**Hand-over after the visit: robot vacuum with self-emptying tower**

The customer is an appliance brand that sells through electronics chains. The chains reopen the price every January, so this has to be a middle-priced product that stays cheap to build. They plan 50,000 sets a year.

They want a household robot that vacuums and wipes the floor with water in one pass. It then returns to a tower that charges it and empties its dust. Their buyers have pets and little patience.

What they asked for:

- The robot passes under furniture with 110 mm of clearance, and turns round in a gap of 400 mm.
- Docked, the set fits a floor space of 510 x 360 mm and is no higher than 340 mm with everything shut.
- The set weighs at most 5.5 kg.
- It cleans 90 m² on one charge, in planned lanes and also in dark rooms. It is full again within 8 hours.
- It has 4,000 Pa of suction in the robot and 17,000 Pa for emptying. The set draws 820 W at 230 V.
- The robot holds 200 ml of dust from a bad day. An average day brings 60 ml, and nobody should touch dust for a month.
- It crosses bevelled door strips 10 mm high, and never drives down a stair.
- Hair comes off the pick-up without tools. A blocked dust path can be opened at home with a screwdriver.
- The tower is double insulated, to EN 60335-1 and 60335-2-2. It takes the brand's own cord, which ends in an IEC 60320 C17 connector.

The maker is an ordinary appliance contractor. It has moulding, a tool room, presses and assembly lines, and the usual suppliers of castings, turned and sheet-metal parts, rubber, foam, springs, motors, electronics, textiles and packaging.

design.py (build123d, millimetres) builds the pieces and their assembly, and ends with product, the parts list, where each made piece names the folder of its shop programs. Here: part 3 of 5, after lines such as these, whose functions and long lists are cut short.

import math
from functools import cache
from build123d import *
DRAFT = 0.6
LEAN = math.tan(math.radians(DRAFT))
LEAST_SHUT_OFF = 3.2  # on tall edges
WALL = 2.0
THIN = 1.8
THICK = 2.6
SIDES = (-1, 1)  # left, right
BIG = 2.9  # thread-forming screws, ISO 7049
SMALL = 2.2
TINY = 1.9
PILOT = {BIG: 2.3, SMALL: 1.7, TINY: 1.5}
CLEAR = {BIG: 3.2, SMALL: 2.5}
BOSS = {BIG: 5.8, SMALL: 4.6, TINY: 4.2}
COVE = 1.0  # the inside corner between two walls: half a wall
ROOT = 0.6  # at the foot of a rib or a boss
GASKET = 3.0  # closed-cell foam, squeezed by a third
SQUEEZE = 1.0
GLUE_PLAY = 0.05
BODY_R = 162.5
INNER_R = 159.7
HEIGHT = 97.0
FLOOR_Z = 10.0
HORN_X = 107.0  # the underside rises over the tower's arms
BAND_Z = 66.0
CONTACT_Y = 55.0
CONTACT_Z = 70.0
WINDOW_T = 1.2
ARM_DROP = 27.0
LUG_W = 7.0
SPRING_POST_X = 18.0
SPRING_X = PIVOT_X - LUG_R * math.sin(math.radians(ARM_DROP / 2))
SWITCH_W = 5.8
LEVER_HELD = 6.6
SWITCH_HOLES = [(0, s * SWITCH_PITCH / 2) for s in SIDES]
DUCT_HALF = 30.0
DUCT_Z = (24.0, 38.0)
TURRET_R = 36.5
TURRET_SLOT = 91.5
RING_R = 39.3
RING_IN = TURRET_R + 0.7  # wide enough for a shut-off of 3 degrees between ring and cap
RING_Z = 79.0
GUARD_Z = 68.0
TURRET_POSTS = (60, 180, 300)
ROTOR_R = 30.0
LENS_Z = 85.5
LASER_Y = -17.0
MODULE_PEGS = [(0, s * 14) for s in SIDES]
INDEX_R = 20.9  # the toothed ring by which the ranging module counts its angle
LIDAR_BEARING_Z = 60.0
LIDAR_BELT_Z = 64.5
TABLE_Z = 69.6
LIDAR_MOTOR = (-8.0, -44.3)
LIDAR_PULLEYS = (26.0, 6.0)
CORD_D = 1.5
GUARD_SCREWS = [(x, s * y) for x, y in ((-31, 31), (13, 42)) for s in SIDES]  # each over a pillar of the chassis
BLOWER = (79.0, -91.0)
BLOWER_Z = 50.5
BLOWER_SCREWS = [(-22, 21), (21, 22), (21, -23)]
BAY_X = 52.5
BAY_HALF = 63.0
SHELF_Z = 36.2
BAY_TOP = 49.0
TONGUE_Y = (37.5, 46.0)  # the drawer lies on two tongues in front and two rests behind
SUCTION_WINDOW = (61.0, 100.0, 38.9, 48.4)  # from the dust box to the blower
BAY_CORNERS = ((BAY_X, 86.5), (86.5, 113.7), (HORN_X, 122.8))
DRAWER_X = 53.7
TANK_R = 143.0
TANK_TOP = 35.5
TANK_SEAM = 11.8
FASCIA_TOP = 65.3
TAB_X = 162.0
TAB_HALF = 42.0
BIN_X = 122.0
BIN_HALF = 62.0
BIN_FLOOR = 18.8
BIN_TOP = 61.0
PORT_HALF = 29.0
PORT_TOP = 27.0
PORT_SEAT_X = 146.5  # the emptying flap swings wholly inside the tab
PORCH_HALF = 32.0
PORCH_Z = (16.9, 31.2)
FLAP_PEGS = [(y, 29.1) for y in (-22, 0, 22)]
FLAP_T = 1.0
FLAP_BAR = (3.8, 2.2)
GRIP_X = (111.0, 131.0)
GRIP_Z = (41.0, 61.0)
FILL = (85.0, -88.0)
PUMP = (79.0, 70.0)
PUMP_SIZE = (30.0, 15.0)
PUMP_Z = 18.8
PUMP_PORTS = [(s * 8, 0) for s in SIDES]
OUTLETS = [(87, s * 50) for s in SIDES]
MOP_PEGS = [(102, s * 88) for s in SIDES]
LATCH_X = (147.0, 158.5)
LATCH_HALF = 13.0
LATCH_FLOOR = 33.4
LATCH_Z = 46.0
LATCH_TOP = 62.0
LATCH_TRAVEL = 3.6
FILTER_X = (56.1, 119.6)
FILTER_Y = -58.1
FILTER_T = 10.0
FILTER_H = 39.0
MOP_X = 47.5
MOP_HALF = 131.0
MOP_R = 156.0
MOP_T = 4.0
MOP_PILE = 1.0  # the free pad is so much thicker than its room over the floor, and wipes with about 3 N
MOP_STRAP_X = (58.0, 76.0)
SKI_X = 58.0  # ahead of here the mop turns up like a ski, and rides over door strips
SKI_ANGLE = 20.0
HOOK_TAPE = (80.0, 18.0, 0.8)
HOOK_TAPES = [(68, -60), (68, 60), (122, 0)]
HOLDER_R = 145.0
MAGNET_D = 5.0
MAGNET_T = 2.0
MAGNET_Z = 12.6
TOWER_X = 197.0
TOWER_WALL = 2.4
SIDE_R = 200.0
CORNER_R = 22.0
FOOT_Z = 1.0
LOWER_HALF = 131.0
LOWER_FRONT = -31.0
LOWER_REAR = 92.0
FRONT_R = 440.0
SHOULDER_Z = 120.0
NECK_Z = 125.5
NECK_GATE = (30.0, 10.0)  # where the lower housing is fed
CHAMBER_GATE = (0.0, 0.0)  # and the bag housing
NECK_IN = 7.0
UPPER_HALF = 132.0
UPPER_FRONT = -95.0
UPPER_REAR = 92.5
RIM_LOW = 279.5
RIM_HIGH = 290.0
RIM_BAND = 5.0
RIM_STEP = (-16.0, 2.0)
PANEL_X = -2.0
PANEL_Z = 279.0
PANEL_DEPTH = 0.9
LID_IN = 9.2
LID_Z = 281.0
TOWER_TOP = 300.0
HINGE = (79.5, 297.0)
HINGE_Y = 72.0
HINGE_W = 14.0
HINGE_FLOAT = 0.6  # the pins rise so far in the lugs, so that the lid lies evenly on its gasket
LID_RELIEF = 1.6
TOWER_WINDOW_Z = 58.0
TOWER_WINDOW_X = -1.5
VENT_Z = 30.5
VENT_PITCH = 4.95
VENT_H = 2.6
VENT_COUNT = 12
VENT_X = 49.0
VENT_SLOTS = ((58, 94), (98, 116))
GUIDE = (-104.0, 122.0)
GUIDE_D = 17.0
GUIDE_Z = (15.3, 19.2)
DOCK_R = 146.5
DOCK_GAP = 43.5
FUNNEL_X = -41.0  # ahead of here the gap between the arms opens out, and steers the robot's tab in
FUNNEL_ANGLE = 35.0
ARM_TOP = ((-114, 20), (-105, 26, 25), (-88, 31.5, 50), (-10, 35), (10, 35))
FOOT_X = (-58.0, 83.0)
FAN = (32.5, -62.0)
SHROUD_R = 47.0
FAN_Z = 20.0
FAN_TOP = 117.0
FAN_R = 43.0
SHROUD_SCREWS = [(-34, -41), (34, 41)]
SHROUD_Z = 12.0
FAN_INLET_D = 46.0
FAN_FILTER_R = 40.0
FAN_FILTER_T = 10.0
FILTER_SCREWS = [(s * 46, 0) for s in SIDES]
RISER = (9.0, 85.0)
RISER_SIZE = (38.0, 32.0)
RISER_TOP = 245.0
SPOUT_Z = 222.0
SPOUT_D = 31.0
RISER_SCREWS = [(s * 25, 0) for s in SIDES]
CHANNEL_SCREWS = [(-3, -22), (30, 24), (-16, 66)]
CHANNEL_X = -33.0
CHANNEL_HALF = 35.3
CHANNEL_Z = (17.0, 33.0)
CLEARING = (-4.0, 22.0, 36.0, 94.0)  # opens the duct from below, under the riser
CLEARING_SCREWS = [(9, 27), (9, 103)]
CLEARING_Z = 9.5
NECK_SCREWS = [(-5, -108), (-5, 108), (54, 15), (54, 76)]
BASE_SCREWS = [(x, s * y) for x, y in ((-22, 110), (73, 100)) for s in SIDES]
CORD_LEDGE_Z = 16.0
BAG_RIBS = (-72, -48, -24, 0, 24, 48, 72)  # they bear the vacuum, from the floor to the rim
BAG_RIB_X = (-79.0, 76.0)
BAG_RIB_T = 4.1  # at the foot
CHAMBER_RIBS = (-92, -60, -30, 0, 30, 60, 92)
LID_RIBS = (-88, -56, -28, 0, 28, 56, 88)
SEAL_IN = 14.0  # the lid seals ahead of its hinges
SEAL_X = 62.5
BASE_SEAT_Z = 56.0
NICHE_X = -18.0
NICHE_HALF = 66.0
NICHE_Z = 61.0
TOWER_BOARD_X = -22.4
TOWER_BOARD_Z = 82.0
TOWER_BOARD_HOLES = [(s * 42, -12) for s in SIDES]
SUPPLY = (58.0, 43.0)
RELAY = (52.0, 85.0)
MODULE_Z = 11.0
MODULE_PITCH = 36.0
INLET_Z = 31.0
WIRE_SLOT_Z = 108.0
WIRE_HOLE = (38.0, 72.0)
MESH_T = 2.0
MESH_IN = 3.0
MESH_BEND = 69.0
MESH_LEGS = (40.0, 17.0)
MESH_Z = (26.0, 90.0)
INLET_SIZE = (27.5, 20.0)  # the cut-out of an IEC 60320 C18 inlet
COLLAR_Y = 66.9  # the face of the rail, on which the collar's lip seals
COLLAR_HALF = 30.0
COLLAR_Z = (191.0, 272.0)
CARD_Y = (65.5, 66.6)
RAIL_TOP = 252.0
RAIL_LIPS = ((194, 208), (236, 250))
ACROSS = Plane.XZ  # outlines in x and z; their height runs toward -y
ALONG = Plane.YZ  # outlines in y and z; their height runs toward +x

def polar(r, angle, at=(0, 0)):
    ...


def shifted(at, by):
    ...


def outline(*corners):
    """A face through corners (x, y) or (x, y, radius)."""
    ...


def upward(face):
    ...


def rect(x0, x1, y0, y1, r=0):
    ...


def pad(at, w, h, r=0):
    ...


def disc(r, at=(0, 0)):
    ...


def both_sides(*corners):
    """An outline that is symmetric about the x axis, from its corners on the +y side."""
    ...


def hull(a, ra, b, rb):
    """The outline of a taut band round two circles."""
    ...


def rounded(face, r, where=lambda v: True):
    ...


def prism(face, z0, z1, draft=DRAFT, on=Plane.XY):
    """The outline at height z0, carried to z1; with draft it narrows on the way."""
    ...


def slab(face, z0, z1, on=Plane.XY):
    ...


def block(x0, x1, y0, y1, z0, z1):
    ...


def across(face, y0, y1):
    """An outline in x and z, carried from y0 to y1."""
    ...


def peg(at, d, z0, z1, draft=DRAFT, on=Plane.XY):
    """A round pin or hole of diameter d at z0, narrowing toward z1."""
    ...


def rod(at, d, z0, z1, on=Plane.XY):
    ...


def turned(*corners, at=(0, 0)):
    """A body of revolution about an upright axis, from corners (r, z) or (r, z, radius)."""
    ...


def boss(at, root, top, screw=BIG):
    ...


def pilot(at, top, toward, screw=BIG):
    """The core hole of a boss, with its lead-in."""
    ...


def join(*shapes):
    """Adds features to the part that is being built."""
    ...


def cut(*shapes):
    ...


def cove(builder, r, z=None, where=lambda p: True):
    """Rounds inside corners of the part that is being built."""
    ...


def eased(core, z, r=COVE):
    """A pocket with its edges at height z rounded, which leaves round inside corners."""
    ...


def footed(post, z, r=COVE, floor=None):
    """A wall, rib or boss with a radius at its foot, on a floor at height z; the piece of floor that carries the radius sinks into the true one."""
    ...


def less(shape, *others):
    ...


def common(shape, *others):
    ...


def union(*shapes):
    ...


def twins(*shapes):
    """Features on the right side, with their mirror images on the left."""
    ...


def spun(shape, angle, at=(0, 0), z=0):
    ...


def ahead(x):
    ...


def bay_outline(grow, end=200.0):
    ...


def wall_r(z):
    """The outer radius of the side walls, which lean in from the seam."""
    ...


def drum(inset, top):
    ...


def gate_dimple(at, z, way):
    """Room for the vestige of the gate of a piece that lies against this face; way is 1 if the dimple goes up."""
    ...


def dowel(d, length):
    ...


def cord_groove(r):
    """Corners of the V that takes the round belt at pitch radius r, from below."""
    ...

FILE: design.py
def make_turntable():
    # journal in the 6804 bearing, belt pulley and table of the ranging module in one
    r, seat, under = LIDAR_PULLEYS[0], LIDAR_BEARING_Z + 7, TABLE_Z - THIN
    with BuildPart() as table:
        join(turned((8.25, LIDAR_BEARING_Z), (9.7, LIDAR_BEARING_Z), (9.9, LIDAR_BEARING_Z + 0.5), (10 - GLUE_PLAY / 2, seat - 2.7),
                    (10 - GLUE_PLAY / 2, seat), (11.5, seat), (11.6, under, ROOT), (r - 2.2, under, COVE), (r - 2.1, LIDAR_BELT_Z - 2.3),
                    (r + 0.7, LIDAR_BELT_Z - 2.3), *cord_groove(r), (r + 0.7, under), (ROTOR_R, under), (ROTOR_R - 0.03, TABLE_Z),
                    (ROTOR_R - 1.7, TABLE_Z), (ROTOR_R - 1.7, TABLE_Z + 2.5), (ROTOR_R - 3, TABLE_Z + 2.5), (ROTOR_R - 3.05, TABLE_Z, COVE),
                    (2.5, TABLE_Z), (2.5, under), (8.1, under, COVE)))
        # a round pin places the module, and a diamond pin only keeps it from turning
        round_pin, far_pin = [rod(p, 3 - GLUE_PLAY, TABLE_Z - 0.5, TABLE_Z + 3) for p in MODULE_PEGS]
        diamond = outline(*[shifted(MODULE_PEGS[1], p) for p in ((2.2, 0), (0, 1.1), (-2.2, 0), (0, -1.1))])
        join(round_pin, common(far_pin, slab(diamond, TABLE_Z - 1, TABLE_Z + 4)))
        cut(rod((INDEX_R - 1.9, 0), 2.4, under - 0.5, TABLE_Z + 1))
    return table.part


def make_lidar_pulley():
    r = LIDAR_PULLEYS[1]
    with BuildPart() as pulley:
        join(turned((0.975, LIDAR_BELT_Z - 4), (2.4, LIDAR_BELT_Z - 4), (2.4, LIDAR_BELT_Z - 2.1), (r + 0.7, LIDAR_BELT_Z - 2.1),
                    *cord_groove(r), (r + 0.7, LIDAR_BELT_Z + 2.1), (4, LIDAR_BELT_Z + 2.1), (3.9, LIDAR_BELT_Z - 0.3),
                    (2.5, LIDAR_BELT_Z - 0.3), (2.4, LIDAR_BELT_Z + 1.5), (0.975, LIDAR_BELT_Z + 1.5)))
    return pulley.part


def make_round_belt():
    with BuildPart() as belt:
        path = hull((0, 0), LIDAR_PULLEYS[0], LIDAR_MOTOR, LIDAR_PULLEYS[1]).outer_wire().moved(Pos(0, 0, LIDAR_BELT_Z))
        join(Solid.sweep(disc(CORD_D / 2).moved(Plane(path @ 0, z_dir=path % 0).location), path))
    return belt.part


def apertures():
    """For the receiver's lens and the laser."""
    return [rod((0, LENS_Z), 11, 20, 40, ALONG), rod((LASER_Y, LENS_Z), 5.5, 15, 40, ALONG)]


def make_lidar_rotor():
    top = HEIGHT - 3.2
    with BuildPart() as rotor:
        join(turned((ROTOR_R, TABLE_Z), (ROTOR_R - 0.27, top, 1), (0, top), (0, top - 1.5), (ROTOR_R - 1.85, top - 1.5, COVE),
                    (ROTOR_R - 1.6, TABLE_Z + 2.6), (ROTOR_R - 1.6, TABLE_Z)))
        cut(apertures())
    return rotor.part


def make_turret_guard():
    inner = RING_IN
    with BuildPart() as guard:
        join(turned((0, HEIGHT), (TURRET_R - 0.06, HEIGHT, 0.6), (TURRET_R, TURRET_SLOT), (TURRET_R - 1.8, TURRET_SLOT),
                    (TURRET_R - 1.9, HEIGHT - THIN, COVE), (0, HEIGHT - THIN)))
        join(turned((inner + 0.15, GUARD_Z), (RING_R + 0.1, GUARD_Z), (RING_R, RING_Z - 1.2), (RING_R - 1.2, RING_Z), (inner, RING_Z)),
             [slab(hull(p, 3.4, (p[0] * 0.9, p[1] * 0.9), 2.2), GUARD_Z, GUARD_Z + WALL) for p in GUARD_SCREWS])
        post = turned((TURRET_R - 3.6, RING_Z - 5), (inner + 1, RING_Z - 5), (inner + 1, RING_Z - 1), (inner, RING_Z),
                      (TURRET_R, TURRET_SLOT), (TURRET_R - 1, HEIGHT - 1), (TURRET_R - 3.9, HEIGHT - 1))
        join([spun(common(post, prism(rect(20, 50, -2.1, 2.1), HEIGHT, RING_Z - 6)), a) for a in TURRET_POSTS])
        cut([rod(p, CLEAR[SMALL], 60, 75) for p in GUARD_SCREWS])
    return guard.part


# ---------------------------------------------------------------- drawer and mop

TANK_DECK = TANK_TOP - THIN


def drawer_outline(inset):
    """The drawer's deck: it follows the bay, and the body's rim behind it."""
    return bay_outline(-(DRAWER_X - BAY_X) - inset) & disc(wall_r(TANK_TOP) - inset)


@cache
def tank_outline(inset):
    (_, y0), (x1, y1), _ = BAY_CORNERS
    grow, r = BAY_X - DRAWER_X - inset, TANK_R - inset
    front = both_sides((DRAWER_X + inset, y0 + grow * 0.5), (2 * x1 - BAY_X - grow * 0.5, 2 * y1 - y0 + grow * 0.9), (200, 2 * y1 - y0))
    return upward((front & disc(r)).faces()[0]) + rect(100, TAB_X - inset, -TAB_HALF + inset, TAB_HALF - inset, 4 - inset)


def bin_outline(inset):
    return rect(DRAWER_X + inset, BIN_X - inset, -BIN_HALF + inset, BIN_HALF - inset, 3.5 - inset)


def grip_pockets(end=BODY_R):
    """Finger grips on both sides of the fascia, drawn out to the rear."""
    y = [math.sqrt(BODY_R ** 2 - x ** 2) for x in GRIP_X]
    window = prism(rect(y[1] + 0.3, y[0] - 3.3, GRIP_Z[0] + 0.2, GRIP_Z[1] - 0.2, 1.2), HORN_X + 2.6, end, -DRAFT, ALONG)
    return twins(less(window, drum(5, 90)))


def emptying_port(end=TAB_X + 1):
    """The tunnel from the dust box to the flap's seat, and the wider porch in which the flap swings."""
    porch = less(prism(rect(-PORCH_HALF, PORCH_HALF, *PORCH_Z, 1), PORT_SEAT_X, end, -DRAFT, ALONG),
                 [rod(p, 1.5, PORT_SEAT_X - 1, PORT_SEAT_X + FLAP_T + FLAP_BAR[1] - 0.2, ALONG) for p in FLAP_PEGS])
    return union(prism(rect(-PORT_HALF - 0.2, PORT_HALF + 0.2, BIN_FLOOR - 0.2, PORT_TOP + 0.2, 1.7), PORT_SEAT_X + 0.1, BIN_X - 4, on=ALONG), porch)


def drawer_inlet(end=DRAWER_X - 1):
    return slab(rect(-DUCT_HALF, DUCT_HALF, DUCT_Z[0] + 1, DUCT_Z[1] - 1, 2), end, DRAWER_X + 3, ALONG)


def filter_window(end=-BIN_HALF - 1):
    return across(rect(*SUCTION_WINDOW, 1.5), end, -BIN_HALF + 3)


def make_drawer_body():
    """Dust box, water tank and rear fascia in one."""
    guide = lambda grow: rect(LATCH_X[0] - grow, LATCH_X[1] + grow, -LATCH_HALF - grow, LATCH_HALF + grow)
    grip_y = math.sqrt(BODY_R ** 2 - GRIP_X[1] ** 2)
    rim = common(less(drum(0, 90), eased(peg((0, 0), 2 * BODY_R - 5.14, TANK_TOP - 0.02, 90, -DRAFT), TANK_TOP - 0.02)),
                 prism(bay_outline(-1.2) & rect(HORN_X + 0.6, 200, -200, 200), TANK_DECK, FASCIA_TOP))
    with BuildPart() as drawer:
        join(prism(tank_outline(0), TANK_DECK, TANK_SEAM),
             slab(tank_outline(0), TANK_DECK, TANK_TOP),
             slab(drawer_outline(0), TANK_DECK, TANK_TOP),
             rim)
        cut(eased(prism(tank_outline(1.9), TANK_SEAM - 0.1, TANK_DECK), TANK_DECK))
        # dust box, emptying tunnel, pump well and filling seat
        join(prism(bin_outline(0), TANK_TOP, BIN_TOP),
             prism(rect(DRAWER_X + 1, BIN_X, -BIN_HALF, BIN_HALF, 0.5), TANK_TOP - 1, BIN_FLOOR - THIN),
             prism(rect(BIN_X - 3, TAB_X - 1, -PORT_HALF - THIN, PORT_HALF + THIN), TANK_TOP - 1, BIN_FLOOR - THIN),
             prism(rect(PORT_SEAT_X - WALL, TAB_X - 1, -PORCH_HALF - WALL, PORCH_HALF + WALL), TANK_TOP - 1, PORCH_Z[0] - WALL))
        join(prism(rect(PUMP[0] - PUMP_SIZE[0] / 2 - 2, PUMP[0] + PUMP_SIZE[0] / 2 + 2, BIN_HALF - 1, PUMP[1] + PUMP_SIZE[1] / 2 + 2),
                   TANK_TOP - 1, PUMP_Z - THIN),
             peg(FILL, 26, TANK_TOP - 1, TANK_DECK - 2))
        cove(drawer, COVE, BIN_FLOOR - THIN, lambda p: p.X < BIN_X / 2)
        cove(drawer, COVE, PORCH_Z[0] - WALL)
        cove(drawer, ROOT, TANK_DECK, lambda p: p.X < TAB_X - WALL)
        backing = less(prism(rect(HORN_X + 0.9, 150, grip_y - 2.4, 119), TANK_DECK, GRIP_Z[1] + THIN),
                       peg((0, 0), 2 * BODY_R - 14.4, TANK_DECK - 1, 90, -DRAFT))
        join(twins(common(backing, drum(1, 90))), common(prism(guide(1.9), TANK_DECK, LATCH_TOP), drum(0.5, 90)))
        bin_room = prism(bin_outline(1.75), BIN_TOP + 0.1, BIN_FLOOR)
        cut(union(eased(bin_room, BIN_FLOOR), common(bin_room, block(0, 200, -100, FILTER_Y + FILTER_T + 0.5, 0, 90))), emptying_port(), grip_pockets())
        cut(eased(prism(rect(BIN_X + 0.2, PORT_SEAT_X - 2.2, -PORT_HALF, PORT_HALF, 2), TANK_TOP + 0.1, PORT_TOP + 2.2), PORT_TOP + 2.2),
            twins(prism(rect(PORT_SEAT_X - 0.4, 170, LATCH_HALF + 2.1, PORCH_HALF) & disc(BODY_R - 3), TANK_TOP + 0.1, LATCH_FLOOR)))
        hollow = less(peg((0, 0), 2 * BODY_R - 4.2, TANK_DECK - 0.1, GRIP_Z[0] - 1.6),
                      peg((0, 0), 2 * BODY_R - 10.8, TANK_DECK - 1, 90, -DRAFT))
        cut(twins(common(hollow, prism(rect(HORN_X + 2.7, 150, grip_y - 0.6, 117), TANK_DECK - 0.1, 50))))
        cut(prism(pad(PUMP, PUMP_SIZE[0] + 0.6, PUMP_SIZE[1] + 0.6, 1), TANK_TOP + 0.1, PUMP_Z),
            [rod(shifted(PUMP, p), 3.5 + GLUE_PLAY, 10, 20) for p in PUMP_PORTS],
            rod(FILL, 22.5, TANK_TOP - 2, 40),
            rod(FILL, 13, 20, 40))
        cut(drawer_inlet(), filter_window())
        join([block(x0, x1, FILTER_Y + FILTER_T, FILTER_Y + FILTER_T + 1.5, BIN_FLOOR - 0.5, BIN_TOP - 6)
              for x0, x1 in ((DRAWER_X + 1, FILTER_X[0] + 2.5), (FILTER_X[1] - 2.5, BIN_X - 1))])
        # tongues that carry it in the bay, pads that keep it down under the shelf, and ribs that press it on the blower's gasket
        join(twins(slab(rect(BAY_X - 1.9, DRAWER_X + 1, *TONGUE_Y, 0.8), TANK_DECK, TANK_TOP),
                   slab(pad((BAY_X + 7, BAY_CORNERS[0][1] - 3), 6, 6, 2), TANK_TOP - 1, SHELF_Z - 0.2)))
        join([prism(rect(x - 0.8, x + 0.8, BIN_HALF - 1, BAY_HALF - 0.1, 0.6), TANK_TOP - 1, BAY_TOP) for x in SUCTION_WINDOW[:2]])
        # latch guide with its spring peg, and ribs in the grips
        cut(prism(guide(0), LATCH_TOP + 0.1, LATCH_FLOOR), prism(rect(LATCH_X[1] - 1, 170, -11, 11), 70, LATCH_Z + 6 - LATCH_TRAVEL))
        join(peg((sum(LATCH_X) / 2, 0), 4, LATCH_FLOOR - 0.5, LATCH_FLOOR + 8),
             twins(common(prism(pad((math.sqrt(BODY_R ** 2 - sum(GRIP_X) ** 2 / 4) - 2, sum(GRIP_Z) / 2), 1.6, GRIP_Z[1] - GRIP_Z[0] + 2),
                                100, 140, on=ALONG),
                          less(drum(1.5, 90), drum(5.5, 91)))))
    return drawer.part


def make_tank_floor():
    gallery = lambda r: hull(OUTLETS[0], r, (OUTLETS[0][0], PUMP[1]), r)  # welded under the dust box, it takes the water from the pump to both outlets
    with BuildPart() as floor:
        join(slab(tank_outline(0.23), FLOOR_Z, TANK_SEAM),
             less(slab(tank_outline(2.0), TANK_SEAM - 0.5, TANK_SEAM + 1.8), slab(tank_outline(3.2), 0, 20)))
        join([peg(p, 10.6, TANK_SEAM - 0.5, MAGNET_Z + MAGNET_T + 1.4) for p in MOP_PEGS],
             less(prism(gallery(4.8), TANK_SEAM - 0.5, BIN_FLOOR - THIN), prism(gallery(3.4), BIN_FLOOR, TANK_SEAM - 1)))
        cove(floor, ROOT, TANK_SEAM, lambda p: abs(p.X - OUTLETS[0][0]) < 5 and abs(p.Y) < PUMP[1] + 5)
        cut([rod(p, 7.7, 0, MAGNET_Z) for p in MOP_PEGS],
            [rod(p, MAGNET_D + 0.1, 0, MAGNET_Z + MAGNET_T) for p in MOP_PEGS],
            [rod(p, 1.3, 0, 20) for p in OUTLETS],
            [rod(p, 5, 0, FLOOR_Z + 0.5) for p in OUTLETS])
    return floor.part


def cover_lip(grow):
    inset = 1.75 + GASKET - SQUEEZE - grow
    return rect(DRAWER_X + inset, BIN_X - inset, -BIN_HALF + inset, BIN_HALF - inset, max(1 + grow * 0.6, 0.3))


def make_dust_cover():
    # plugs the top of the dust box, with a tab to lift it by
    with BuildPart() as cover:
        join(slab(bin_outline(0.3), BIN_TOP, BIN_TOP + THIN),
             slab(rect(BIN_X - 3, BIN_X + 7, -12, 12, 2.5), BIN_TOP, BIN_TOP + THIN),
             less(slab(cover_lip(0), BIN_TOP + 0.5, BIN_TOP - GASKET), slab(cover_lip(-1.3), 0, 90)))
    return cover.part


def gasket(face, thickness=GASKET):
    with BuildPart() as foam:
        join(slab(face, 0, thickness))
    return foam.part


def make_cover_seal():
    # foam round the dust cover's lip; it seals the box and keeps the cover on
    return gasket(cover_lip(GASKET) - cover_lip(0))


def make_filter_gasket():
    # between the filter's frame and the wall of the dust box
    frame = lambda inset: rect(FILTER_X[0] + 0.6 + inset, FILTER_X[1] - 0.6 - inset, 0.1 + inset, FILTER_H - inset, 1)
    return gasket(frame(0) - frame(GASKET), 2.5)


def make_window_gasket():
    # round the dust box's window, it seals on the blower's plenum
    x0, x1, z0, z1 = SUCTION_WINDOW
    return gasket(rect(x0 - GASKET, x1 + GASKET, z0 - GASKET, z1 + GASKET, 3) - rect(*SUCTION_WINDOW, 1.5), 1.6)


def make_latch():
    (x0, x1), half = (LATCH_X[0] + 0.45, LATCH_X[1] - 0.45), LATCH_HALF - 0.45
    with BuildPart() as latch:
        join(prism(rect(x0, x1, -half, half, 1), LATCH_Z + 6, LATCH_Z),
             prism(rect(x0, x1, -half, half, 1), LATCH_Z + 6, LATCH_TOP),
             prism(rect(x1 - 2, BODY_R + 3, -10.4, 10.4, 1.5), LATCH_Z + 6, LATCH_Z + 9.5))
        join(common(across(outline((x1 - 4.4, LATCH_TOP - 1), (x1 - 0.15, LATCH_TOP - 1), (x1 - 0.25, BAND_Z + 3), (x1 - 1, BAND_Z + 3),
                                   (x1 - 4.3, BAND_Z - 1)),
                           -9, 9),
                    prism(rect(140, 170, -8, 8), LATCH_TOP - 1, 80)))
        cut(prism(rect(x0 + 1.5, x1 - 1.5, -half + 1.6, half - 1.6, 0.6), LATCH_Z - 0.1, LATCH_TOP - THIN))
    return latch.part


def make_latch_cap():
    # welded on the guide, it is the latch's upper stop, and its window guides the tooth
    with BuildPart() as cap:
        x0, x1, half = *LATCH_X, LATCH_HALF + 1.6
        join(slab(both_sides((x1 + 1.3, 10.6), (x1 + 0.3, 10.6), (x1 + 0.3, half), (x0 - 1.6, half, 1)), LATCH_TOP, LATCH_TOP + THIN))
        cut(slab(rect(x1 - 4.95, x1 - 0.45, -8.6, 8.6, 0.5), LATCH_TOP - 1, BAND_Z))
    return cap.part


def make_fill_cap():
    # plugs the water tank; its bead snaps under the rim, and a pinhole lets air follow the water
    with BuildPart() as cap:
        join(turned((0.4, 1.7), (10.5, 1.7), (10.5, 0), (6.7, 0), (6.7, -1.9), (7, -2.4), (6, -5), (4.9, -5), (5, 0), (0.4, 0)))
    return cap.part


def flap(width, height):
    with BuildPart() as leaf:
        with BuildSketch():
            RectangleRounded(width, height, 2)
        extrude(amount=FLAP_T)
    return leaf.part


def make_port_flap():
    # in y and z; it hangs on three pegs
    with BuildPart() as leaf:
        join(slab(rect(1 - PORCH_HALF, PORCH_HALF - 1, PORCH_Z[0] + 0.5, PORCH_Z[1] - 0.2, 2), 0, FLAP_T))
        cut([rod(p, 1.6, -1, 2) for p in FLAP_PEGS])
    return leaf.part


def make_flap_bar():
    # welded on the pegs, it clamps the flap's top edge; the flap bends round its lower edge
    height, depth = FLAP_BAR
    with BuildPart() as bar:
        join(slab(rect(0.2 - PORCH_HALF, PORCH_HALF - 0.2, PORCH_Z[1] - height, PORCH_Z[1], 1), 0, depth))
        cut([rod(p, 1.52, -1, 3) for p in FLAP_PEGS])
    return bar.part


def make_inlet_flap():
    return flap(2 * DUCT_HALF + 4, DUCT_Z[1] - DUCT_Z[0] + 6)


def make_blower_seat():
    # foam that roofs the plenum and beds the blower
    with BuildPart() as seat:
        join(slab(blower_flange(), BAY_TOP - 0.5, BLOWER_Z))
        cut(rod(BLOWER, 25, 0, 90), [rod(shifted(BLOWER, p), 5, 0, 90) for p in BLOWER_SCREWS])
    return seat.part


def blower_flange():
    return bay_outline(1.6, HORN_X - 0.5) & rect(0, 200, -200, -BAY_HALF) & disc(INNER_R)


def mop_outline(r, grow):
    return rounded(disc(r + grow) & both_sides((MOP_X - grow, min(MOP_HALF, r - 20) + grow, 9), (200, min(MOP_HALF, r - 20) + grow)), 30,
                   lambda v: v.X > 65)


def ski(face, z0, z1):
    """The upturned front of a flat body that lies between two heights."""
    end = MOP_X - 5
    rise = (SKI_X - end) * math.tan(math.radians(SKI_ANGLE))
    return common(slab(face, z0 - 1, z1 + rise + 1),
                  across(outline((SKI_X, z0), (SKI_X, z1), (end, z1 + rise), (end, z0 + rise)), -200, 200))


def make_mop_holder():
    top = MOP_T + THIN
    with BuildPart() as holder:
        join(less(slab(mop_outline(HOLDER_R, -1), MOP_T, top), ahead(SKI_X)),
             ski(mop_outline(HOLDER_R, -1), MOP_T, top),
             less(prism(mop_outline(HOLDER_R, -1), top, top + 1.5), slab(mop_outline(HOLDER_R, -2.6), 0, 20), ahead(SKI_X)))
        join([prism(rect(DRAWER_X + 4, x, y - 0.6, y + 0.6), top - 0.5, FLOOR_Z)
              for y, x in ((-70, 115), (-25, 134), (25, 134), (70, 115))],
             [peg(p, 9, top - 0.5, FLOOR_Z) for p in MOP_PEGS],
             [rod(p, 7.3, FLOOR_Z, MAGNET_Z) for p in MOP_PEGS])
        cut([peg(p, 5.4, MOP_T - 0.1, MAGNET_Z - MAGNET_T - 1.6) for p in MOP_PEGS],
            [rod(p, MAGNET_D + 0.1, MAGNET_Z - MAGNET_T, 20) for p in MOP_PEGS],
            [rod(p, 8, 0, 20) for p in OUTLETS],
            [slab(pad(p, HOOK_TAPE[1] + 0.6, HOOK_TAPE[0] + 0.6, 2), 0, MOP_T + 0.4) for p in HOOK_TAPES])
    return holder.part


def make_mop_pad():
    with BuildPart() as cloth:
        join(slab(mop_outline(MOP_R, 0), 0, MOP_T + MOP_PILE))
        fillet(cloth.edges().group_by(Axis.Z)[0], 1.8)
        # ribs of the pile
        cut(common(Compound([block(x - 0.5, x + 0.5, -MOP_R, MOP_R, 0, 0.7) for x in range(int(MOP_X) + 7, int(MOP_R) - 5, 5)]),
                   slab(mop_outline(MOP_R, -4), -1, 2)))
        # the front follows the holder's
        cut(ahead(SKI_X).moved(Pos(0, 0, -1)))
        join(ski(mop_outline(MOP_R, 0), 0, MOP_T + MOP_PILE))
        # elastic straps over the holder's corners
        rim = MOP_T + THIN + 1.5
        strap = less(slab(mop_outline(HOLDER_R, 0.2), MOP_T, rim + 0.8), slab(mop_outline(HOLDER_R, -0.95), 0, rim))
        join(twins(common(strap, block(*MOP_STRAP_X, HOLDER_R - 26, 200, 0, 20))))
    return cloth.part


# ---------------------------------------------------------------- tower, about its widest place

ROBOT = (-TOWER_X, 0)
UPPER_FLOOR = NECK_Z + TOWER_WALL
NECK_UNDER = NECK_Z - TOWER_WALL
RISER_Z = UPPER_FLOOR + 8


def barrel(half, inset):
    return disc(SIDE_R - inset, (0, SIDE_R - half)) & disc(SIDE_R - inset, (0, half - SIDE_R))


@cache
def lower_outline(inset):
    face = (barrel(LOWER_HALF, inset) & rect(-60, LOWER_REAR - inset, -200, 200)) - disc(FRONT_R + inset, (LOWER_FRONT - FRONT_R, 0))
    return rounded(rounded(face, CORNER_R - inset, lambda v: v.X > 60 and abs(v.Y) > 50), CORNER_R - 4 - inset,
                   lambda v: v.X < -30 and abs(v.Y) > 50)


@cache
def upper_outline(inset):
    return rounded(barrel(UPPER_HALF, inset) & rect(UPPER_FRONT + inset, UPPER_REAR - inset, -200, 200), CORNER_R + 2 - inset,
                   lambda v: abs(v.Y) > 50)


def lower_skin(inset, top):
    return prism(lower_outline(inset), 0, top)


def arm_plan(inset):
    """The right arm seen from above: straight outside, hugging the robot inside."""
    outer = GUIDE[1] + GUIDE_D / 2 - 0.4 - inset
    face = (rect(GUIDE[0], 0, DOCK_GAP + inset, outer) - disc(DOCK_R + inset, ROBOT)) - rect(-200, GUIDE[0] + 8, 0, 2 * GUIDE[1] - outer)
    knee = FUNNEL_X + inset * math.tan(math.radians(FUNNEL_ANGLE / 2)), DOCK_GAP + inset
    funnel = outline(knee, polar(40, 180 - FUNNEL_ANGLE, knee), (knee[0] - 40, 0), (knee[0], 0))
    return (face - funnel) + disc(outer - GUIDE[1], GUIDE)


def arm_side(drop):
    return across(outline((-120, 0), (10, 0), *[(c[0], c[1] - drop, *c[2:]) for c in reversed(ARM_TOP)], (-120, ARM_TOP[0][1] - drop - 3)),
                  -200, 200)


ARM_UNDER = ((GUIDE[0] + 10, 11.5), (-43, 5.5))


def skirt_line(rise):
    """What lies under the lower edge of the housing, raised by rise."""
    (x0, z0), (x1, z1) = ARM_UNDER
    edge = [(-130, GUIDE_Z[1] + 0.4), (x0 + rise - 0.5, GUIDE_Z[1] + 0.4), (x0 + rise, z0), (x1 + rise + 0.5, z1, 3),
            (x1 + 2 + rise, FOOT_Z), (69.5 - rise, FOOT_Z), (70.5 - rise, CORD_LEDGE_Z, 5), (130, CORD_LEDGE_Z)]
    return across(outline((-130, -30), *[(c[0], c[1] + rise, *c[2:]) for c in edge], (130, -30)), -200, 200)


def window_field(grow, top):
    return across(outline((-80, TOWER_WINDOW_Z - grow), (TOWER_WINDOW_X + grow, TOWER_WINDOW_Z - grow, 3),
                          (TOWER_WINDOW_X + grow + 0.7, top), (-80, top)),
                  -200, 200)


def niche(grow):
    return prism(rect(-60, NICHE_X + grow, -NICHE_HALF - grow, NICHE_HALF + grow, 2 + grow), NECK_Z + 1, NICHE_Z - grow)


def riser_outline(grow):
    return pad(RISER, RISER_SIZE[0] + 2 * grow, RISER_SIZE[1] + 2 * grow, 6 + grow)


def wire_slot(end=NICHE_X - 2):
    return slab(pad((0, WIRE_SLOT_Z), 28, 7, 2), end, NICHE_X + 4, ALONG)


def inlet_notch(front=-45):
    return prism(rect(front, -26, -CHANNEL_HALF - 2.4, CHANNEL_HALF + 2.4), 0, CHANNEL_Z[1] + 2)


def make_lower_housing():
    """The motor's housing, with the two arms that guide the robot in."""
    levels = [VENT_Z + k * VENT_PITCH for k in range(-1, VENT_COUNT + 1)]
    board_holes = [(y, TOWER_BOARD_Z - z) for y, z in TOWER_BOARD_HOLES]
    arm_room = common(prism(arm_plan(TOWER_WALL), -1, 40), arm_side(TOWER_WALL)).solid()
    with BuildPart() as housing:
        join(lower_skin(0, SHOULDER_Z))
        fillet(housing.edges().group_by(Axis.Z)[-1], 1)
        join(prism(lower_outline(NECK_IN), SHOULDER_Z - 1, NECK_Z),
             twins(common(prism(arm_plan(0), 0, 40), arm_side(0))))
        cove(housing, COVE, SHOULDER_Z)
        cut(eased(lower_skin(TOWER_WALL + 0.2, SHOULDER_Z - TOWER_WALL), SHOULDER_Z - TOWER_WALL),
            eased(prism(lower_outline(NECK_IN + TOWER_WALL), SHOULDER_Z - 5, NECK_UNDER), NECK_UNDER),
            twins(less(arm_room.fillet(COVE, [e for e in arm_room.edges() if min((e @ t).Z for t in (0, 1)) > GUIDE_Z[0] and (e @ 0.5).X < -1]),
                       prism(rect(-200, GUIDE[0] + 9, 0, GUIDE[1] - GUIDE_D / 2 + 0.4 + TOWER_WALL), -1, 40, -DRAFT))))
        # niche for the control board, and bosses
        join(common(niche(2.2), union(lower_skin(1.7, SHOULDER_Z - 1), prism(lower_outline(NECK_IN + 1), SHOULDER_Z - 2, NECK_Z - 1))))
        join([boss(p, NECK_UNDER + 1, NECK_Z - 11) for p in NECK_SCREWS],
             [peg(p, 6.4, BASE_SEAT_Z + WALL, NECK_UNDER + 1, -DRAFT) for p in BASE_SCREWS])
        cove(housing, COVE, NECK_UNDER, lambda p: abs(p.Y) < NICHE_HALF + 1 or min(math.dist((p.X, p.Y), q) for q in NECK_SCREWS + BASE_SCREWS) < 5)
        cut(eased(niche(0), NICHE_Z), [peg(p, 4.8, NECK_Z + 1, BASE_SEAT_Z + 24) for p in BASE_SCREWS])
        join([peg(p, BOSS[SMALL] + 0.4, NICHE_X + 0.2, TOWER_BOARD_X, on=ALONG) for p in board_holes])
        cut([peg(p, PILOT[SMALL], TOWER_BOARD_X - 0.1, NICHE_X + 1, on=ALONG) for p in board_holes],
            wire_slot(),
            rod(WIRE_HOLE, 9, 100, 130))
        cut([pilot(p, NECK_Z, NECK_Z - 12) for p in NECK_SCREWS],
            [pilot(p, BASE_SEAT_Z + WALL, 90) for p in BASE_SCREWS],
            rod(FAN, 60, 100, 130),
            gate_dimple(CHAMBER_GATE, NECK_Z, -1),
            slab(riser_outline(2.6), 100, 130))
        # window seat, inlet, vents, mains inlet and the lower edge
        cut(less(window_field(0.2, SHOULDER_Z + 1), lower_skin(WINDOW_T, 130)),
            inlet_notch())
        cut(less(Compound([across(outline((VENT_X, z - 0.4), (VENT_X + 12, z - 0.4), (VENT_X + 16, z - VENT_H / 2), (110, z - VENT_H / 2),
                                          (110, z + VENT_H / 2), (VENT_X + 16, z + VENT_H / 2), (VENT_X + 12, z + 0.5), (VENT_X, z + 0.4)),
                                  *y)
                           for z in levels for y in ((-140, -VENT_SLOTS[0][0] + 3), (VENT_SLOTS[0][0] - 3, 140))]),
                 lower_skin(0.9, 130)))
        slots = twins([slab(rect(y0, y1, z - VENT_H / 2 + 0.2, z + VENT_H / 2 - 0.2), VENT_X + 17, 110, ALONG) for z in levels[1:-1]
                       for y0, y1 in VENT_SLOTS])
        cut(less(Compound(slots), lower_skin(TOWER_WALL + 1, 130)), slab(pad((0, INLET_Z), *INLET_SIZE, 2), 80, 110, ALONG), skirt_line(0))
    return housing.part


def make_vent_mesh():
    """Open-cell foam behind the vents, about the centre of the housing's corner."""
    r, (rear, side) = CORNER_R - MESH_IN, MESH_LEGS
    with BuildPart() as mesh:
        with BuildSketch(Plane.XY.offset((MESH_Z[0] - MESH_Z[1]) / 2)):
            add([(disc(r) - disc(r - MESH_T)) & outline((0, 0), (3 * r, 0), polar(3 * r, MESH_BEND)), rect(r - MESH_T, r, -rear, 0),
                 spun(rect(r - MESH_T, r, 0, side), MESH_BEND)])
        extrude(amount=MESH_Z[1] - MESH_Z[0])
    return mesh.part


def make_tower_window():
    with BuildPart() as window:
        join(common(less(lower_skin(0, SHOULDER_Z), lower_skin(WINDOW_T, 130)), window_field(0, SHOULDER_Z + 1)))
        join(common(lower_skin(0.5, SHOULDER_Z), block(-60, NICHE_X - 0.4, -NICHE_HALF + 2, NICHE_HALF - 2, SHOULDER_Z - 1.4, SHOULDER_Z)))  # closes the board's niche
        cut([rod((s * CONTACT_Y, CONTACT_Z), 7.6, -60, -20, ALONG) for s in SIDES])
    return window.part


def tray_outline(inset):
    return rounded((barrel(LOWER_HALF, 3.2 + inset) & rect(FOOT_X[0] + inset, FOOT_X[1] - inset, -200, 200)) - outline(
                       (-70, -DOCK_GAP - 20 - inset), (LOWER_FRONT + 3.3 + inset, -DOCK_GAP - 3.2 - inset),
                       (LOWER_FRONT + 3.3 + inset, DOCK_GAP + 3.2 + inset),
                       (-70, DOCK_GAP + 20 + inset)) - disc(MOP_R + 1.5 + inset, ROBOT),
                   12 - inset, lambda v: abs(v.Y) > 100)


def base_side(rise):
    """The line of the base's covers: under the arms in front, under the cord ledge behind."""
    (x0, z0), (x1, z1) = ARM_UNDER
    return across(outline((-140, -30), (-140, z0 + rise), (x0, z0 + rise), (x1, z1 + rise), (50, z1 + rise), (60, CORD_LEDGE_Z + rise),
                          (130, CORD_LEDGE_Z + rise), (130, -30)),
                  -200, 200)


def clearing_outline(grow):
    x0, x1, y0, y1 = CLEARING
    return rect(x0 - grow, x1 + grow, y0 - grow, y1 + grow, 4 + grow)


def clearing_well(grow):
    return rect(CLEARING[0] - 5.5 - grow, CLEARING[1] + 5.5 + grow, CLEARING_SCREWS[0][1] - 6 - grow, CLEARING_SCREWS[1][1] + 6 + grow, 4 + grow)

def make_tower_base():
    floor = FOOT_Z + TOWER_WALL
    posts = [(shifted(FAN, p), SHROUD_Z) for p in SHROUD_SCREWS] + [(p, CHANNEL_Z[0]) for p in CHANNEL_SCREWS]
    posts += [(shifted(p, (s * MODULE_PITCH / 2, 0)), MODULE_Z) for p in (SUPPLY, RELAY) for s in SIDES]
    with BuildPart() as base:
        covers = union(slab(lower_outline(3.2), 0, 30), twins(slab(arm_plan(2.9), 0, 30)))
        join(less(common(covers, base_side(WALL)), base_side(0)),
             common(prism(tray_outline(0), 20, FOOT_Z), base_side(WALL)),
             twins(slab(hull(GUIDE, GUIDE_D / 2 - 0.4, shifted(GUIDE, (1, 0)), GUIDE_D / 2 - 0.4), ARM_UNDER[0][1], GUIDE_Z[0] - 0.3)))
        cut(eased(prism(tray_outline(2.3), 21, floor), floor, 0.8))
        rear = lambda end, low: block(FOOT_X[1] - 1.5, end, -100, 100, low, CORD_LEDGE_Z + 1)
        join(footed(common(prism(tray_outline(0), 20, FOOT_Z), rear(100, CORD_LEDGE_Z - 3)), CORD_LEDGE_Z, floor=rear(FOOT_X[1] + 2, CORD_LEDGE_Z)))
        # pivots of the guide rollers, seats, posts and screw wells
        join(twins(peg(GUIDE, 4, GUIDE_Z[0] - 1, GUIDE_Z[1] + 0.6)),
             [footed(boss(p, floor - 1, z), floor, ROOT) for p, z in posts],
             [peg(p, 9.6, BASE_SEAT_Z + WALL, floor - 1, -DRAFT) for p in BASE_SCREWS])
        join(less(footed(peg(FAN, 38, floor - 1, FAN_Z - 2), floor), peg(FAN, 34, FAN_Z, floor)),
             [spun(prism(rect(-17.5, 17.5, -0.8, 0.8), floor - 1, FAN_Z - 6), a, FAN) for a in (0, 90)],
             [prism(rect(LOWER_FRONT + 0.6, LOWER_FRONT + 4.6, -CHANNEL_HALF - 1.8, CHANNEL_HALF + 1.8), ARM_UNDER[1][1] + WALL, z)
              for z in (FOOT_Z, CHANNEL_Z[0] - 4)])
        # the well of the duct's clearing cover, walled off from the mains parts
        roof = CHANNEL_Z[0] - THIN
        join(footed(prism(clearing_well(WALL), floor - 1, roof), floor))
        cut(eased(prism(clearing_well(0), FOOT_Z - 0.1, roof - THIN), roof - THIN), slab(clearing_outline(4), 0, 20))
        join([boss(p, roof - 1, CLEARING_Z, SMALL) for p in CLEARING_SCREWS])
        cut([pilot(p, CLEARING_Z, roof + 1, SMALL) for p in CLEARING_SCREWS])
        cut([pilot(p, z, floor - 0.8) for p, z in posts],
            [peg(p, 6.4, BASE_SEAT_Z, 0, -DRAFT) for p in BASE_SCREWS],
            [rod(p, CLEAR[BIG], 0, 70) for p in BASE_SCREWS])
    return base.part


def make_guide_roller():
    h = GUIDE_Z[1] - GUIDE_Z[0]
    with BuildPart() as roller:
        join(turned((2.15, 0), (GUIDE_D / 2, 0, 1.2), (GUIDE_D / 2, h, 1.2), (GUIDE_D / 2 - 2, h), (GUIDE_D / 2 - 2.1, 1.8), (3.9, 1.8),
                    (3.8, h), (2.15, h)))
    return roller.part


def make_foot():
    with BuildPart() as foot:
        Cylinder(7, FOOT_Z, align=(Align.CENTER, Align.CENTER, Align.MIN))
    return foot.part


def channel_outline(inset, mouth=CHANNEL_X):
    (x, y), (w, h) = RISER, RISER_SIZE
    return outline((mouth, -CHANNEL_HALF + inset), (-17 - inset / 2, -CHANNEL_HALF + inset, 6), (x + w / 2 + 1 - inset, 32, 30),
                   (x + w / 2 + 1 - inset, y + h / 2 + 1 - inset, 7 - inset), (x - w / 2 - 1 + inset, y + h / 2 + 1 - inset, 7 - inset),
                   (x - w / 2 - 1 + inset, CHANNEL_HALF - inset, 4 + inset), (mouth, CHANNEL_HALF - inset))


def channel_ears(z0, z1):
    return [slab(hull(p, 3.6, shifted(p, way), 4.5), z0, z1) for p, way in zip(CHANNEL_SCREWS, ((-4, 3), (-6, 3), (6, 0)))]


def make_suction_duct():
    # from the inlet to the foot of the riser
    low, top = CHANNEL_Z
    with BuildPart() as duct:
        join(prism(channel_outline(0), low, top),
             prism(riser_outline(0.7), top - 1, NECK_Z - GASKET + SQUEEZE),
             channel_ears(low, low + WALL))
        cut(eased(prism(channel_outline(THIN, CHANNEL_X - 2), low - 0.1, top - THIN), top - THIN),
            prism(riser_outline(-1.3), top - 3, NECK_Z),
            [rod(p, CLEAR[BIG], 0, 25) for p in CHANNEL_SCREWS])
    return duct.part


def make_duct_cover():
    # the floor of the suction duct, welded on
    low = CHANNEL_Z[0]
    with BuildPart() as cover:
        join(slab(channel_outline(0), low - THIN, low),
             less(slab(channel_outline(THIN + 0.1, CHANNEL_X + 8), low, low + 1), slab(channel_outline(THIN + 1.1), 0, 30)))
        cut(slab(clearing_outline(0), 0, 30))
    return cover.part


def make_clearing_cover():
    # two screws from below free it, and a clog is drawn out of the bend and the riser
    low, step = CLEARING_Z - THIN, CHANNEL_Z[0] - THIN - GASKET + SQUEEZE
    with BuildPart() as cover:
        join(slab(clearing_well(-0.8), low, CLEARING_Z),
             prism(clearing_outline(3.5), CLEARING_Z, step),
             prism(clearing_outline(-0.2), step, CHANNEL_Z[0]))
        cut(prism(clearing_outline(1.7), low - 0.1, step - THIN),
            prism(clearing_outline(-2), low, CHANNEL_Z[0] - THIN),
            [rod(p, CLEAR[SMALL], 0, 20) for p in CLEARING_SCREWS])
    return cover.part


def make_clearing_gasket():
    return gasket(clearing_outline(2.9) - clearing_outline(-0.2))


def make_duct_gasket():
    # one seals the duct under the bag housing's floor, another the riser over it
    return gasket(riser_outline(1.5) - riser_outline(-3))


def make_inlet_seal():
    # foam on the duct's mouth; the docked robot presses it round the emptying flap
    mouth = lambda grow, r: rect(
        THIN - CHANNEL_HALF - grow, CHANNEL_HALF - THIN + grow, CHANNEL_Z[0] - grow, TANK_DECK - GASKET - 0.1 + grow, r)
    return gasket(mouth(GASKET, 3) - mouth(0, 1))


def shroud_notches():
    """The air outlet and the wires' notch."""
    return [spun(prism(rect(30, 60, -26.5, 26.5), SHROUD_Z - 1, 70, LEAST_SHUT_OFF), -45),
            prism(rect(-7.5, 7.5, 30, 60), SHROUD_Z - 1, FAN_Z + 22, LEAST_SHUT_OFF)]


def make_motor_shroud():
    # leads the motor's air out toward the vents, and centres its upper mount
    low = SHROUD_Z
    with BuildPart() as shroud:
        join(peg((0, 0), 2 * SHROUD_R + 1.2, low, FAN_TOP),
             [slab(hull(p, 3.6, (p[0] * 0.88, p[1] * 0.88), 5), low, low + WALL) for p in SHROUD_SCREWS])
        cut(peg((0, 0), 2 * SHROUD_R - 2.8, low - 0.1, FAN_TOP + 1),
            shroud_notches(),
            [rod(p, CLEAR[BIG], 0, 25) for p in SHROUD_SCREWS])
    return shroud.part


def make_lower_mount():
    # a rubber cup that carries the vacuum motor
    with BuildPart() as mount:
        join(turned((0, FAN_Z - 6), (16.9, FAN_Z - 6), (17, FAN_Z + 6), (11.7, FAN_Z + 6), (11.7, FAN_Z), (0, FAN_Z)))
    return mount.part


def make_upper_mount():
    # a rubber ring that centres the vacuum motor and seals its inlet on the bag housing's floor
    with BuildPart() as mount:
        inner, outer = FAN_R - 0.1, SHROUD_R - 2.3  # the skirt is squeezed by a seventh, and led in by its taper
        join(turned((24, FAN_TOP), (inner, FAN_TOP), (inner, FAN_TOP - 7), (inner + 0.4, FAN_TOP - 9), (outer - 0.5, FAN_TOP - 9),
                    (outer, FAN_TOP - 7), (outer, FAN_TOP + 3), (29, FAN_TOP + 3), (28, NECK_Z + SQUEEZE), (24, NECK_Z + SQUEEZE)))
    return mount.part


def under_rim(rise):
    """What lies under the rim's stepped line, raised by rise."""
    return across(outline((-130, 100), (130, 100), (130, RIM_HIGH + rise), (RIM_STEP[1] - rise * 0.25, RIM_HIGH + rise, 14),
                          (RIM_STEP[0] - rise * 0.25, RIM_LOW + rise, 14), (-130, RIM_LOW + rise)),
                  -200, 200)


def upper_skin(inset, low):
    return prism(upper_outline(inset - 10 * LEAN), RIM_HIGH + 10, low)


def make_bag_housing():
    """The chamber of the dust bag; the vacuum motor draws through its floor."""
    holes = [shifted(RISER, p) for p in RISER_SCREWS]
    filter_top = UPPER_FLOOR + FAN_FILTER_T
    collar_top = RISER_Z - GASKET + SQUEEZE
    panel = lambda grow: across(
        outline((PANEL_X - 1.8 - grow, 120), (120, 120), (120, PANEL_Z + grow), (PANEL_X - grow, PANEL_Z + grow, 12 + grow)), -200, 200)
    with BuildPart() as housing:
        join(common(upper_skin(0, NECK_Z), under_rim(0)))
        fillet(housing.edges().group_by(Axis.Z)[0], 2)
        cut(less(upper_skin(THICK, UPPER_FLOOR), less(panel(THICK), upper_skin(THICK + PANEL_DEPTH, 110))),
            less(panel(0), upper_skin(PANEL_DEPTH, 110)))
        # ribs that bear the vacuum and lean on the rim's shelf, the filter's seat and the riser's bosses
        ribs = [prism(rect(x0, x1, y - BAG_RIB_T / 2, y + BAG_RIB_T / 2), UPPER_FLOOR - 1, RIM_HIGH - 6, 0.52)
                for x0, x1 in ((-110, BAG_RIB_X[0]), (BAG_RIB_X[1], 110)) for y in BAG_RIBS]
        join(less(common(Compound(ribs), upper_skin(1.5, NECK_Z + 1), under_rim(0)),
                  prism(upper_outline(6), 300, LID_Z - GASKET + SQUEEZE - WALL - 0.2)))
        cove(housing, THICK / 2, where=lambda p: abs(p.Z - UPPER_FLOOR) < 0.01 or p.Z < SPOUT_Z and abs(p.Y) < BAG_RIBS[-1] + BAG_RIB_T)
        joists = common(Compound([prism(rect(-110, 110, y - 0.9, y + 0.9), UPPER_FLOOR - 1, UPPER_FLOOR + 12) for y in CHAMBER_RIBS]),
                        upper_skin(1.5, NECK_Z))
        join(less(joists, rod(FAN, 2 * FAN_FILTER_R + 2, 0, 200), rod(FAN, 2 * FAN_FILTER_R + 28, filter_top - 0.5, 200),
                  slab(riser_outline(-1), 0, 200), slab(riser_outline(2.2), collar_top - 0.5, 200)),
             [boss(p, UPPER_FLOOR - 1, RISER_Z) for p in holes])
        join(less(peg(FAN, 2 * FAN_FILTER_R + 4, UPPER_FLOOR - 1, filter_top),
                  peg(FAN, 2 * FAN_FILTER_R + 0.3, filter_top + 1, UPPER_FLOOR)),
             [boss(shifted(FAN, p), UPPER_FLOOR - 1, filter_top, SMALL) for p in FILTER_SCREWS])
        cut([pilot(shifted(FAN, p), filter_top, UPPER_FLOOR, SMALL) for p in FILTER_SCREWS])
        join(less(prism(riser_outline(0), UPPER_FLOOR - 1, collar_top), slab(riser_outline(-2.5), 100, 200)))
        cut(less(rod(FAN, FAN_INLET_D, 100, 200), [spun(block(-30, 30, -1.2, 1.2, 100, 200), a, FAN) for a in (0, 60, 120)]),
            prism(riser_outline(-2.2), UPPER_FLOOR + 9, NECK_Z - 1),
            [rod(p, CLEAR[BIG], 100, 200) for p in NECK_SCREWS],
            [pilot(p, RISER_Z, UPPER_FLOOR - 1) for p in holes],
            gate_dimple(NECK_GATE, NECK_Z, 1),
            rod(WIRE_HOLE, 4, 100, 130),
            rod(WIRE_HOLE, 8.5, NECK_Z + 1, 130))
    return housing.part


def under_lug():
    """The room under a hinge lug, which spreads toward its window in the ledge."""
    return prism(rect(HINGE[0] - 11.2, HINGE[0] + 5.5, HINGE_Y - HINGE_W / 2 + 1, HINGE_Y + HINGE_W / 2 - 1), HINGE[1] + 1, 270, -LEAST_SHUT_OFF)


def lug_relief():
    return common(under_lug(), prism(rect(0, HINGE[0] + 5.1, 0, 120), 270, RIM_HIGH + 2))


def hinge_eye():
    return hull(HINGE, 2.15 / 2, shifted(HINGE, (0, HINGE_FLOAT)), 2.15 / 2)


def seal_line(grow):
    return rounded(upper_outline(SEAL_IN - grow) & rect(-200, SEAL_X + grow, -200, 200), 8 + grow,
                   lambda v: abs(v.X - SEAL_X - grow) < 0.01)


def gasket_bed(grow):
    """The lid's gasket lies under the sealing rib, and two tabs of it close the mould's windows under the hinges."""
    return seal_line(2 + grow) + [
        pad(((SEAL_X + end) / 2 - 1, s * HINGE_Y), end - SEAL_X + 2, HINGE_W + 6 + 2 * grow) for s in SIDES
        for end in [UPPER_REAR - 8.6 + (grow == 0)]]


def make_rim():
    seat, (hx, hz) = LID_Z - GASKET + SQUEEZE, HINGE
    with BuildPart() as rim:
        join(less(common(prism(upper_outline(0), RIM_LOW - 1, 300), under_rim(RIM_BAND)), under_rim(0)))
        cut(common(prism(upper_outline(2.2), RIM_LOW - 2, 300), under_rim(RIM_BAND - WALL)))
        join(common(prism(upper_outline(6.2), 300, seat - WALL), under_rim(RIM_BAND - 1)))
        cut(prism(upper_outline(8.3), 301, LID_Z), slab(gasket_bed(0.3), seat, 300), slab(seal_line(-4), 270, 300))
        tongues = [prism(rect(x0, x1, y - 0.7, y + 0.7), z + RIM_BAND - 1, z - 2)
                   for x0, x1, z in ((UPPER_FRONT + 2.8, UPPER_FRONT + 7, RIM_LOW), (UPPER_REAR - 7, UPPER_REAR - 2.8, RIM_HIGH))
                   for y in (-12, 12)]
        tongues += twins([prism(rect(x - 0.7, x + 0.7, 100, 140), z + RIM_BAND - 1, z - 2) for x, z in ((-45, RIM_LOW), (45, RIM_HIGH))])
        join(less(common(Compound(tongues), slab(upper_outline(2.9), 270, 300)), prism(upper_outline(7), 300, 270)))  # locate the rim in the housing
        # hinge lugs; the lid's rear wall stops under their noses
        lug = outline((hx + 6.5, RIM_HIGH + 3), (hx + 4.6, RIM_HIGH + 1.5), (hx - 1.5, hz - 3.5), (hx - 5.5, hz + 0.1), (hx - 11, hz + 0.1),
                      (hx - 11, TOWER_TOP - 0.2), (hx + 2.5, TOWER_TOP - 0.2), (hx + 6.5, RIM_HIGH + RIM_BAND))
        cut(twins(lug_relief()))
        join(twins(across(lug, HINGE_Y - HINGE_W / 2 + 1, HINGE_Y + HINGE_W / 2 - 1)))
        cut(across(hinge_eye(), -120, 120))
    return rim.part


def hinge_slots():
    return twins(prism(rect(HINGE[0] - 11.8, 100, HINGE_Y - HINGE_W / 2 + 0.5, HINGE_Y + HINGE_W / 2 - 0.5), TOWER_TOP + 1, HINGE[1] - 8))


def knuckle_side():
    """What lies above the lower edge of the lid's knuckles, which run out into its roof."""
    (hx, hz), roof = HINGE, TOWER_TOP - WALL
    return across(outline((hx - 14, roof), (hx - 11, roof), (hx - 4, hz - 8), (110, hz - 8), (110, roof + 5), (hx - 14, roof + 5)), -120, 120)


def lid_relief():
    """Behind the hinge the lid's edge is shorter, so that it swings over the rim's ledge."""
    return block(HINGE[0] - 4, 120, -140, 140, LID_Z - 1, LID_Z + LID_RELIEF)


def make_lid():
    hx, hz = HINGE
    with BuildPart() as lid:
        join(prism(upper_outline(LID_IN), LID_Z, TOWER_TOP))
        fillet(lid.edges().group_by(Axis.Z)[-1], 2)
        cut(eased(prism(upper_outline(LID_IN + WALL), LID_Z - 0.1, TOWER_TOP - WALL), TOWER_TOP - WALL), lid_relief())
        # ribs, sealing rib and hinge knuckles
        join(common(Compound([prism(rect(-110, 110, y - 0.65, y + 0.65), TOWER_TOP - 1, LID_Z + 3) for y in LID_RIBS]),
                    slab(upper_outline(LID_IN + 1), 0, TOWER_TOP)))
        join(less(prism(seal_line(0), TOWER_TOP - 1, LID_Z), prism(seal_line(-1.4), TOWER_TOP, LID_Z - 1, -DRAFT)))
        join(twins(common(prism(rect(hx - 12, UPPER_REAR - LID_IN - 1, HINGE_Y - HINGE_W / 2 - 2, HINGE_Y + HINGE_W / 2 + 2), TOWER_TOP - 1, hz - 9),
                          knuckle_side())))
        cut(hinge_slots(), twins(rod(HINGE, 1.96, -HINGE_Y + HINGE_W / 2 + 3, -120, ACROSS)))
    return lid.part


def make_lid_gasket():
    # seals the bag's chamber; the vacuum draws the lid down on it as far as the rim
    return gasket(gasket_bed(0) - seal_line(-3.6))


def make_hinge_pin():
    # knurled at its outer end
    return dowel(2, 20)


BAG_SWITCH = (RISER[0] + COLLAR_HALF + LEVER_HELD, sum(CARD_Y) / 2, SPOUT_Z)  # the collar's edge presses it


def make_riser():
    # takes the dust up to the bag's collar
    low, spout = RISER_Z, (RISER[0], SPOUT_Z)
    with BuildPart() as riser:
        join(prism(riser_outline(0), low, RISER_TOP),
             slab(pad(RISER, RISER_SIZE[0] + 20, 10, 4), low, low + WALL),
             peg(spout, SPOUT_D - 2, -RISER[1] + 8, -COLLAR_Y - 0.1, on=ACROSS),
             peg(spout, SPOUT_D, -RISER[1] + 8, -COLLAR_Y - WALL, on=ACROSS))
        cut(eased(prism(riser_outline(-WALL), low - 0.1, RISER_TOP - WALL), RISER_TOP - WALL),
            peg(spout, SPOUT_D - 5.4, -COLLAR_Y + 1, -RISER[1], on=ACROSS),
            [rod(shifted(RISER, p), CLEAR[BIG], 100, 200) for p in RISER_SCREWS])
    return riser.part


def rail_lip_outlines():
    return [rect(*sorted((RISER[0] + s * (COLLAR_HALF - 3), RISER[0] + s * (COLLAR_HALF + 0.3))), *z) for s in SIDES for z in RAIL_LIPS]


def rail_lips(y0, y1):
    return [across(face, y0, y1) for face in rail_lip_outlines()]


def rail_windows():
    return [prism(face, -CARD_Y[0], -80, -DRAFT, ACROSS) for face in rail_lip_outlines()]


def switch_pocket():
    """Takes the bag switch, with a window in which its lever swings."""
    x, y, z = BAG_SWITCH
    return [prism(rect(x - 8, x + 9, z - 7.5, z + 7.5), -CARD_Y[0] + 3, -y - SWITCH_W / 2, on=ACROSS),
            prism(rect(x - 13, x - 5.3, z - 7.5, z + 7.5), -CARD_Y[0] + 3, -80, on=ACROSS)]


def make_bag_rail():
    # welded on the riser's spout; the bag's collar slides down behind its four lips, and presses the switch at its side
    x, y, z = BAG_SWITCH
    field = lambda grow, top: rect(RISER[0] - COLLAR_HALF - grow, RISER[0] + COLLAR_HALF + grow, COLLAR_Z[0] - grow + 0.2, top)
    front, back, seat = CARD_Y[0] - THIN, COLLAR_Y + WALL, y + SWITCH_W / 2
    holes = [(x, z + p[1]) for p in SWITCH_HOLES]
    with BuildPart() as rail:
        join(prism(field(2.2, RAIL_TOP), -back, -front, on=ACROSS), prism(rect(x - 11, x + 6, z - 11, z + 11, 2), -back, -seat - WALL, on=ACROSS))
        cut(prism(field(0.25, 300), 1 - front, -COLLAR_Y, on=ACROSS),
            switch_pocket(),
            rail_windows(),
            rail_lips(front, CARD_Y[0]),
            rod((RISER[0], SPOUT_Z), SPOUT_D - 2.3, -60, -80, ACROSS))
        lead_ins = [slab(outline((CARD_Y[0] + 0.1, top - 4), (CARD_Y[0] + 0.1, top + 0.1), (CARD_Y[0] - 1, top + 0.1)), -50, 60, ALONG)
                    for _, top in RAIL_LIPS]
        join(less(Compound(rail_lips(front, CARD_Y[0])), lead_ins), [peg(p, BOSS[TINY], -seat - 1, -seat - 5.4, on=ACROSS) for p in holes])
        cut([pilot(p, -seat, -seat - 4.4, TINY).moved(ACROSS.location) for p in holes])
    return rail.part


def make_fan_filter():
    with BuildPart() as foam:
        Cylinder(FAN_FILTER_R - 0.2, FAN_FILTER_T, align=(Align.CENTER, Align.CENTER, Align.MIN))
    return foam.part


def make_filter_holder():
    # a grille that keeps the bag off the motor's filter
    with BuildPart() as holder:
        with BuildSketch():
            Circle(FAN_FILTER_R + WALL)
            with Locations(*FILTER_SCREWS):
                SlotOverall(12, 6)
                Circle(CLEAR[SMALL] / 2, mode=Mode.SUBTRACT)
            Circle(FAN_FILTER_R - 2.5, mode=Mode.SUBTRACT)
            Circle(20)
            Circle(17.5, mode=Mode.SUBTRACT)
            with PolarLocations(28.5, 8):
                Rectangle(20, 2.2)
        extrude(amount=WALL)
    return holder.part


# ---------------------------------------------------------------- springs and bought parts

BUMPER_SPRING_D = 6.0
WHEEL_SPRING_D = 7.0
LATCH_SPRING_D = 6.0
WHEEL_SPRING_FROM = SPRING_X + LUG_W / 2 / math.cos(math.radians(ARM_DROP / 2)) + WHEEL_SPRING_D / 2 * math.tan(math.radians(ARM_DROP / 2))
WHEEL_SPRING_L = SPRING_POST_X - WHEEL_SPRING_FROM
WHEEL_SPRING_HOOKED = 67.5  # inside its hooks, from the lug's hole to behind the post
LATCH_SPRING_L = LATCH_TOP - THIN - LATCH_FLOOR
WIRE = {"bumper": 0.45, "wheel": 0.8, "latch": 0.5}
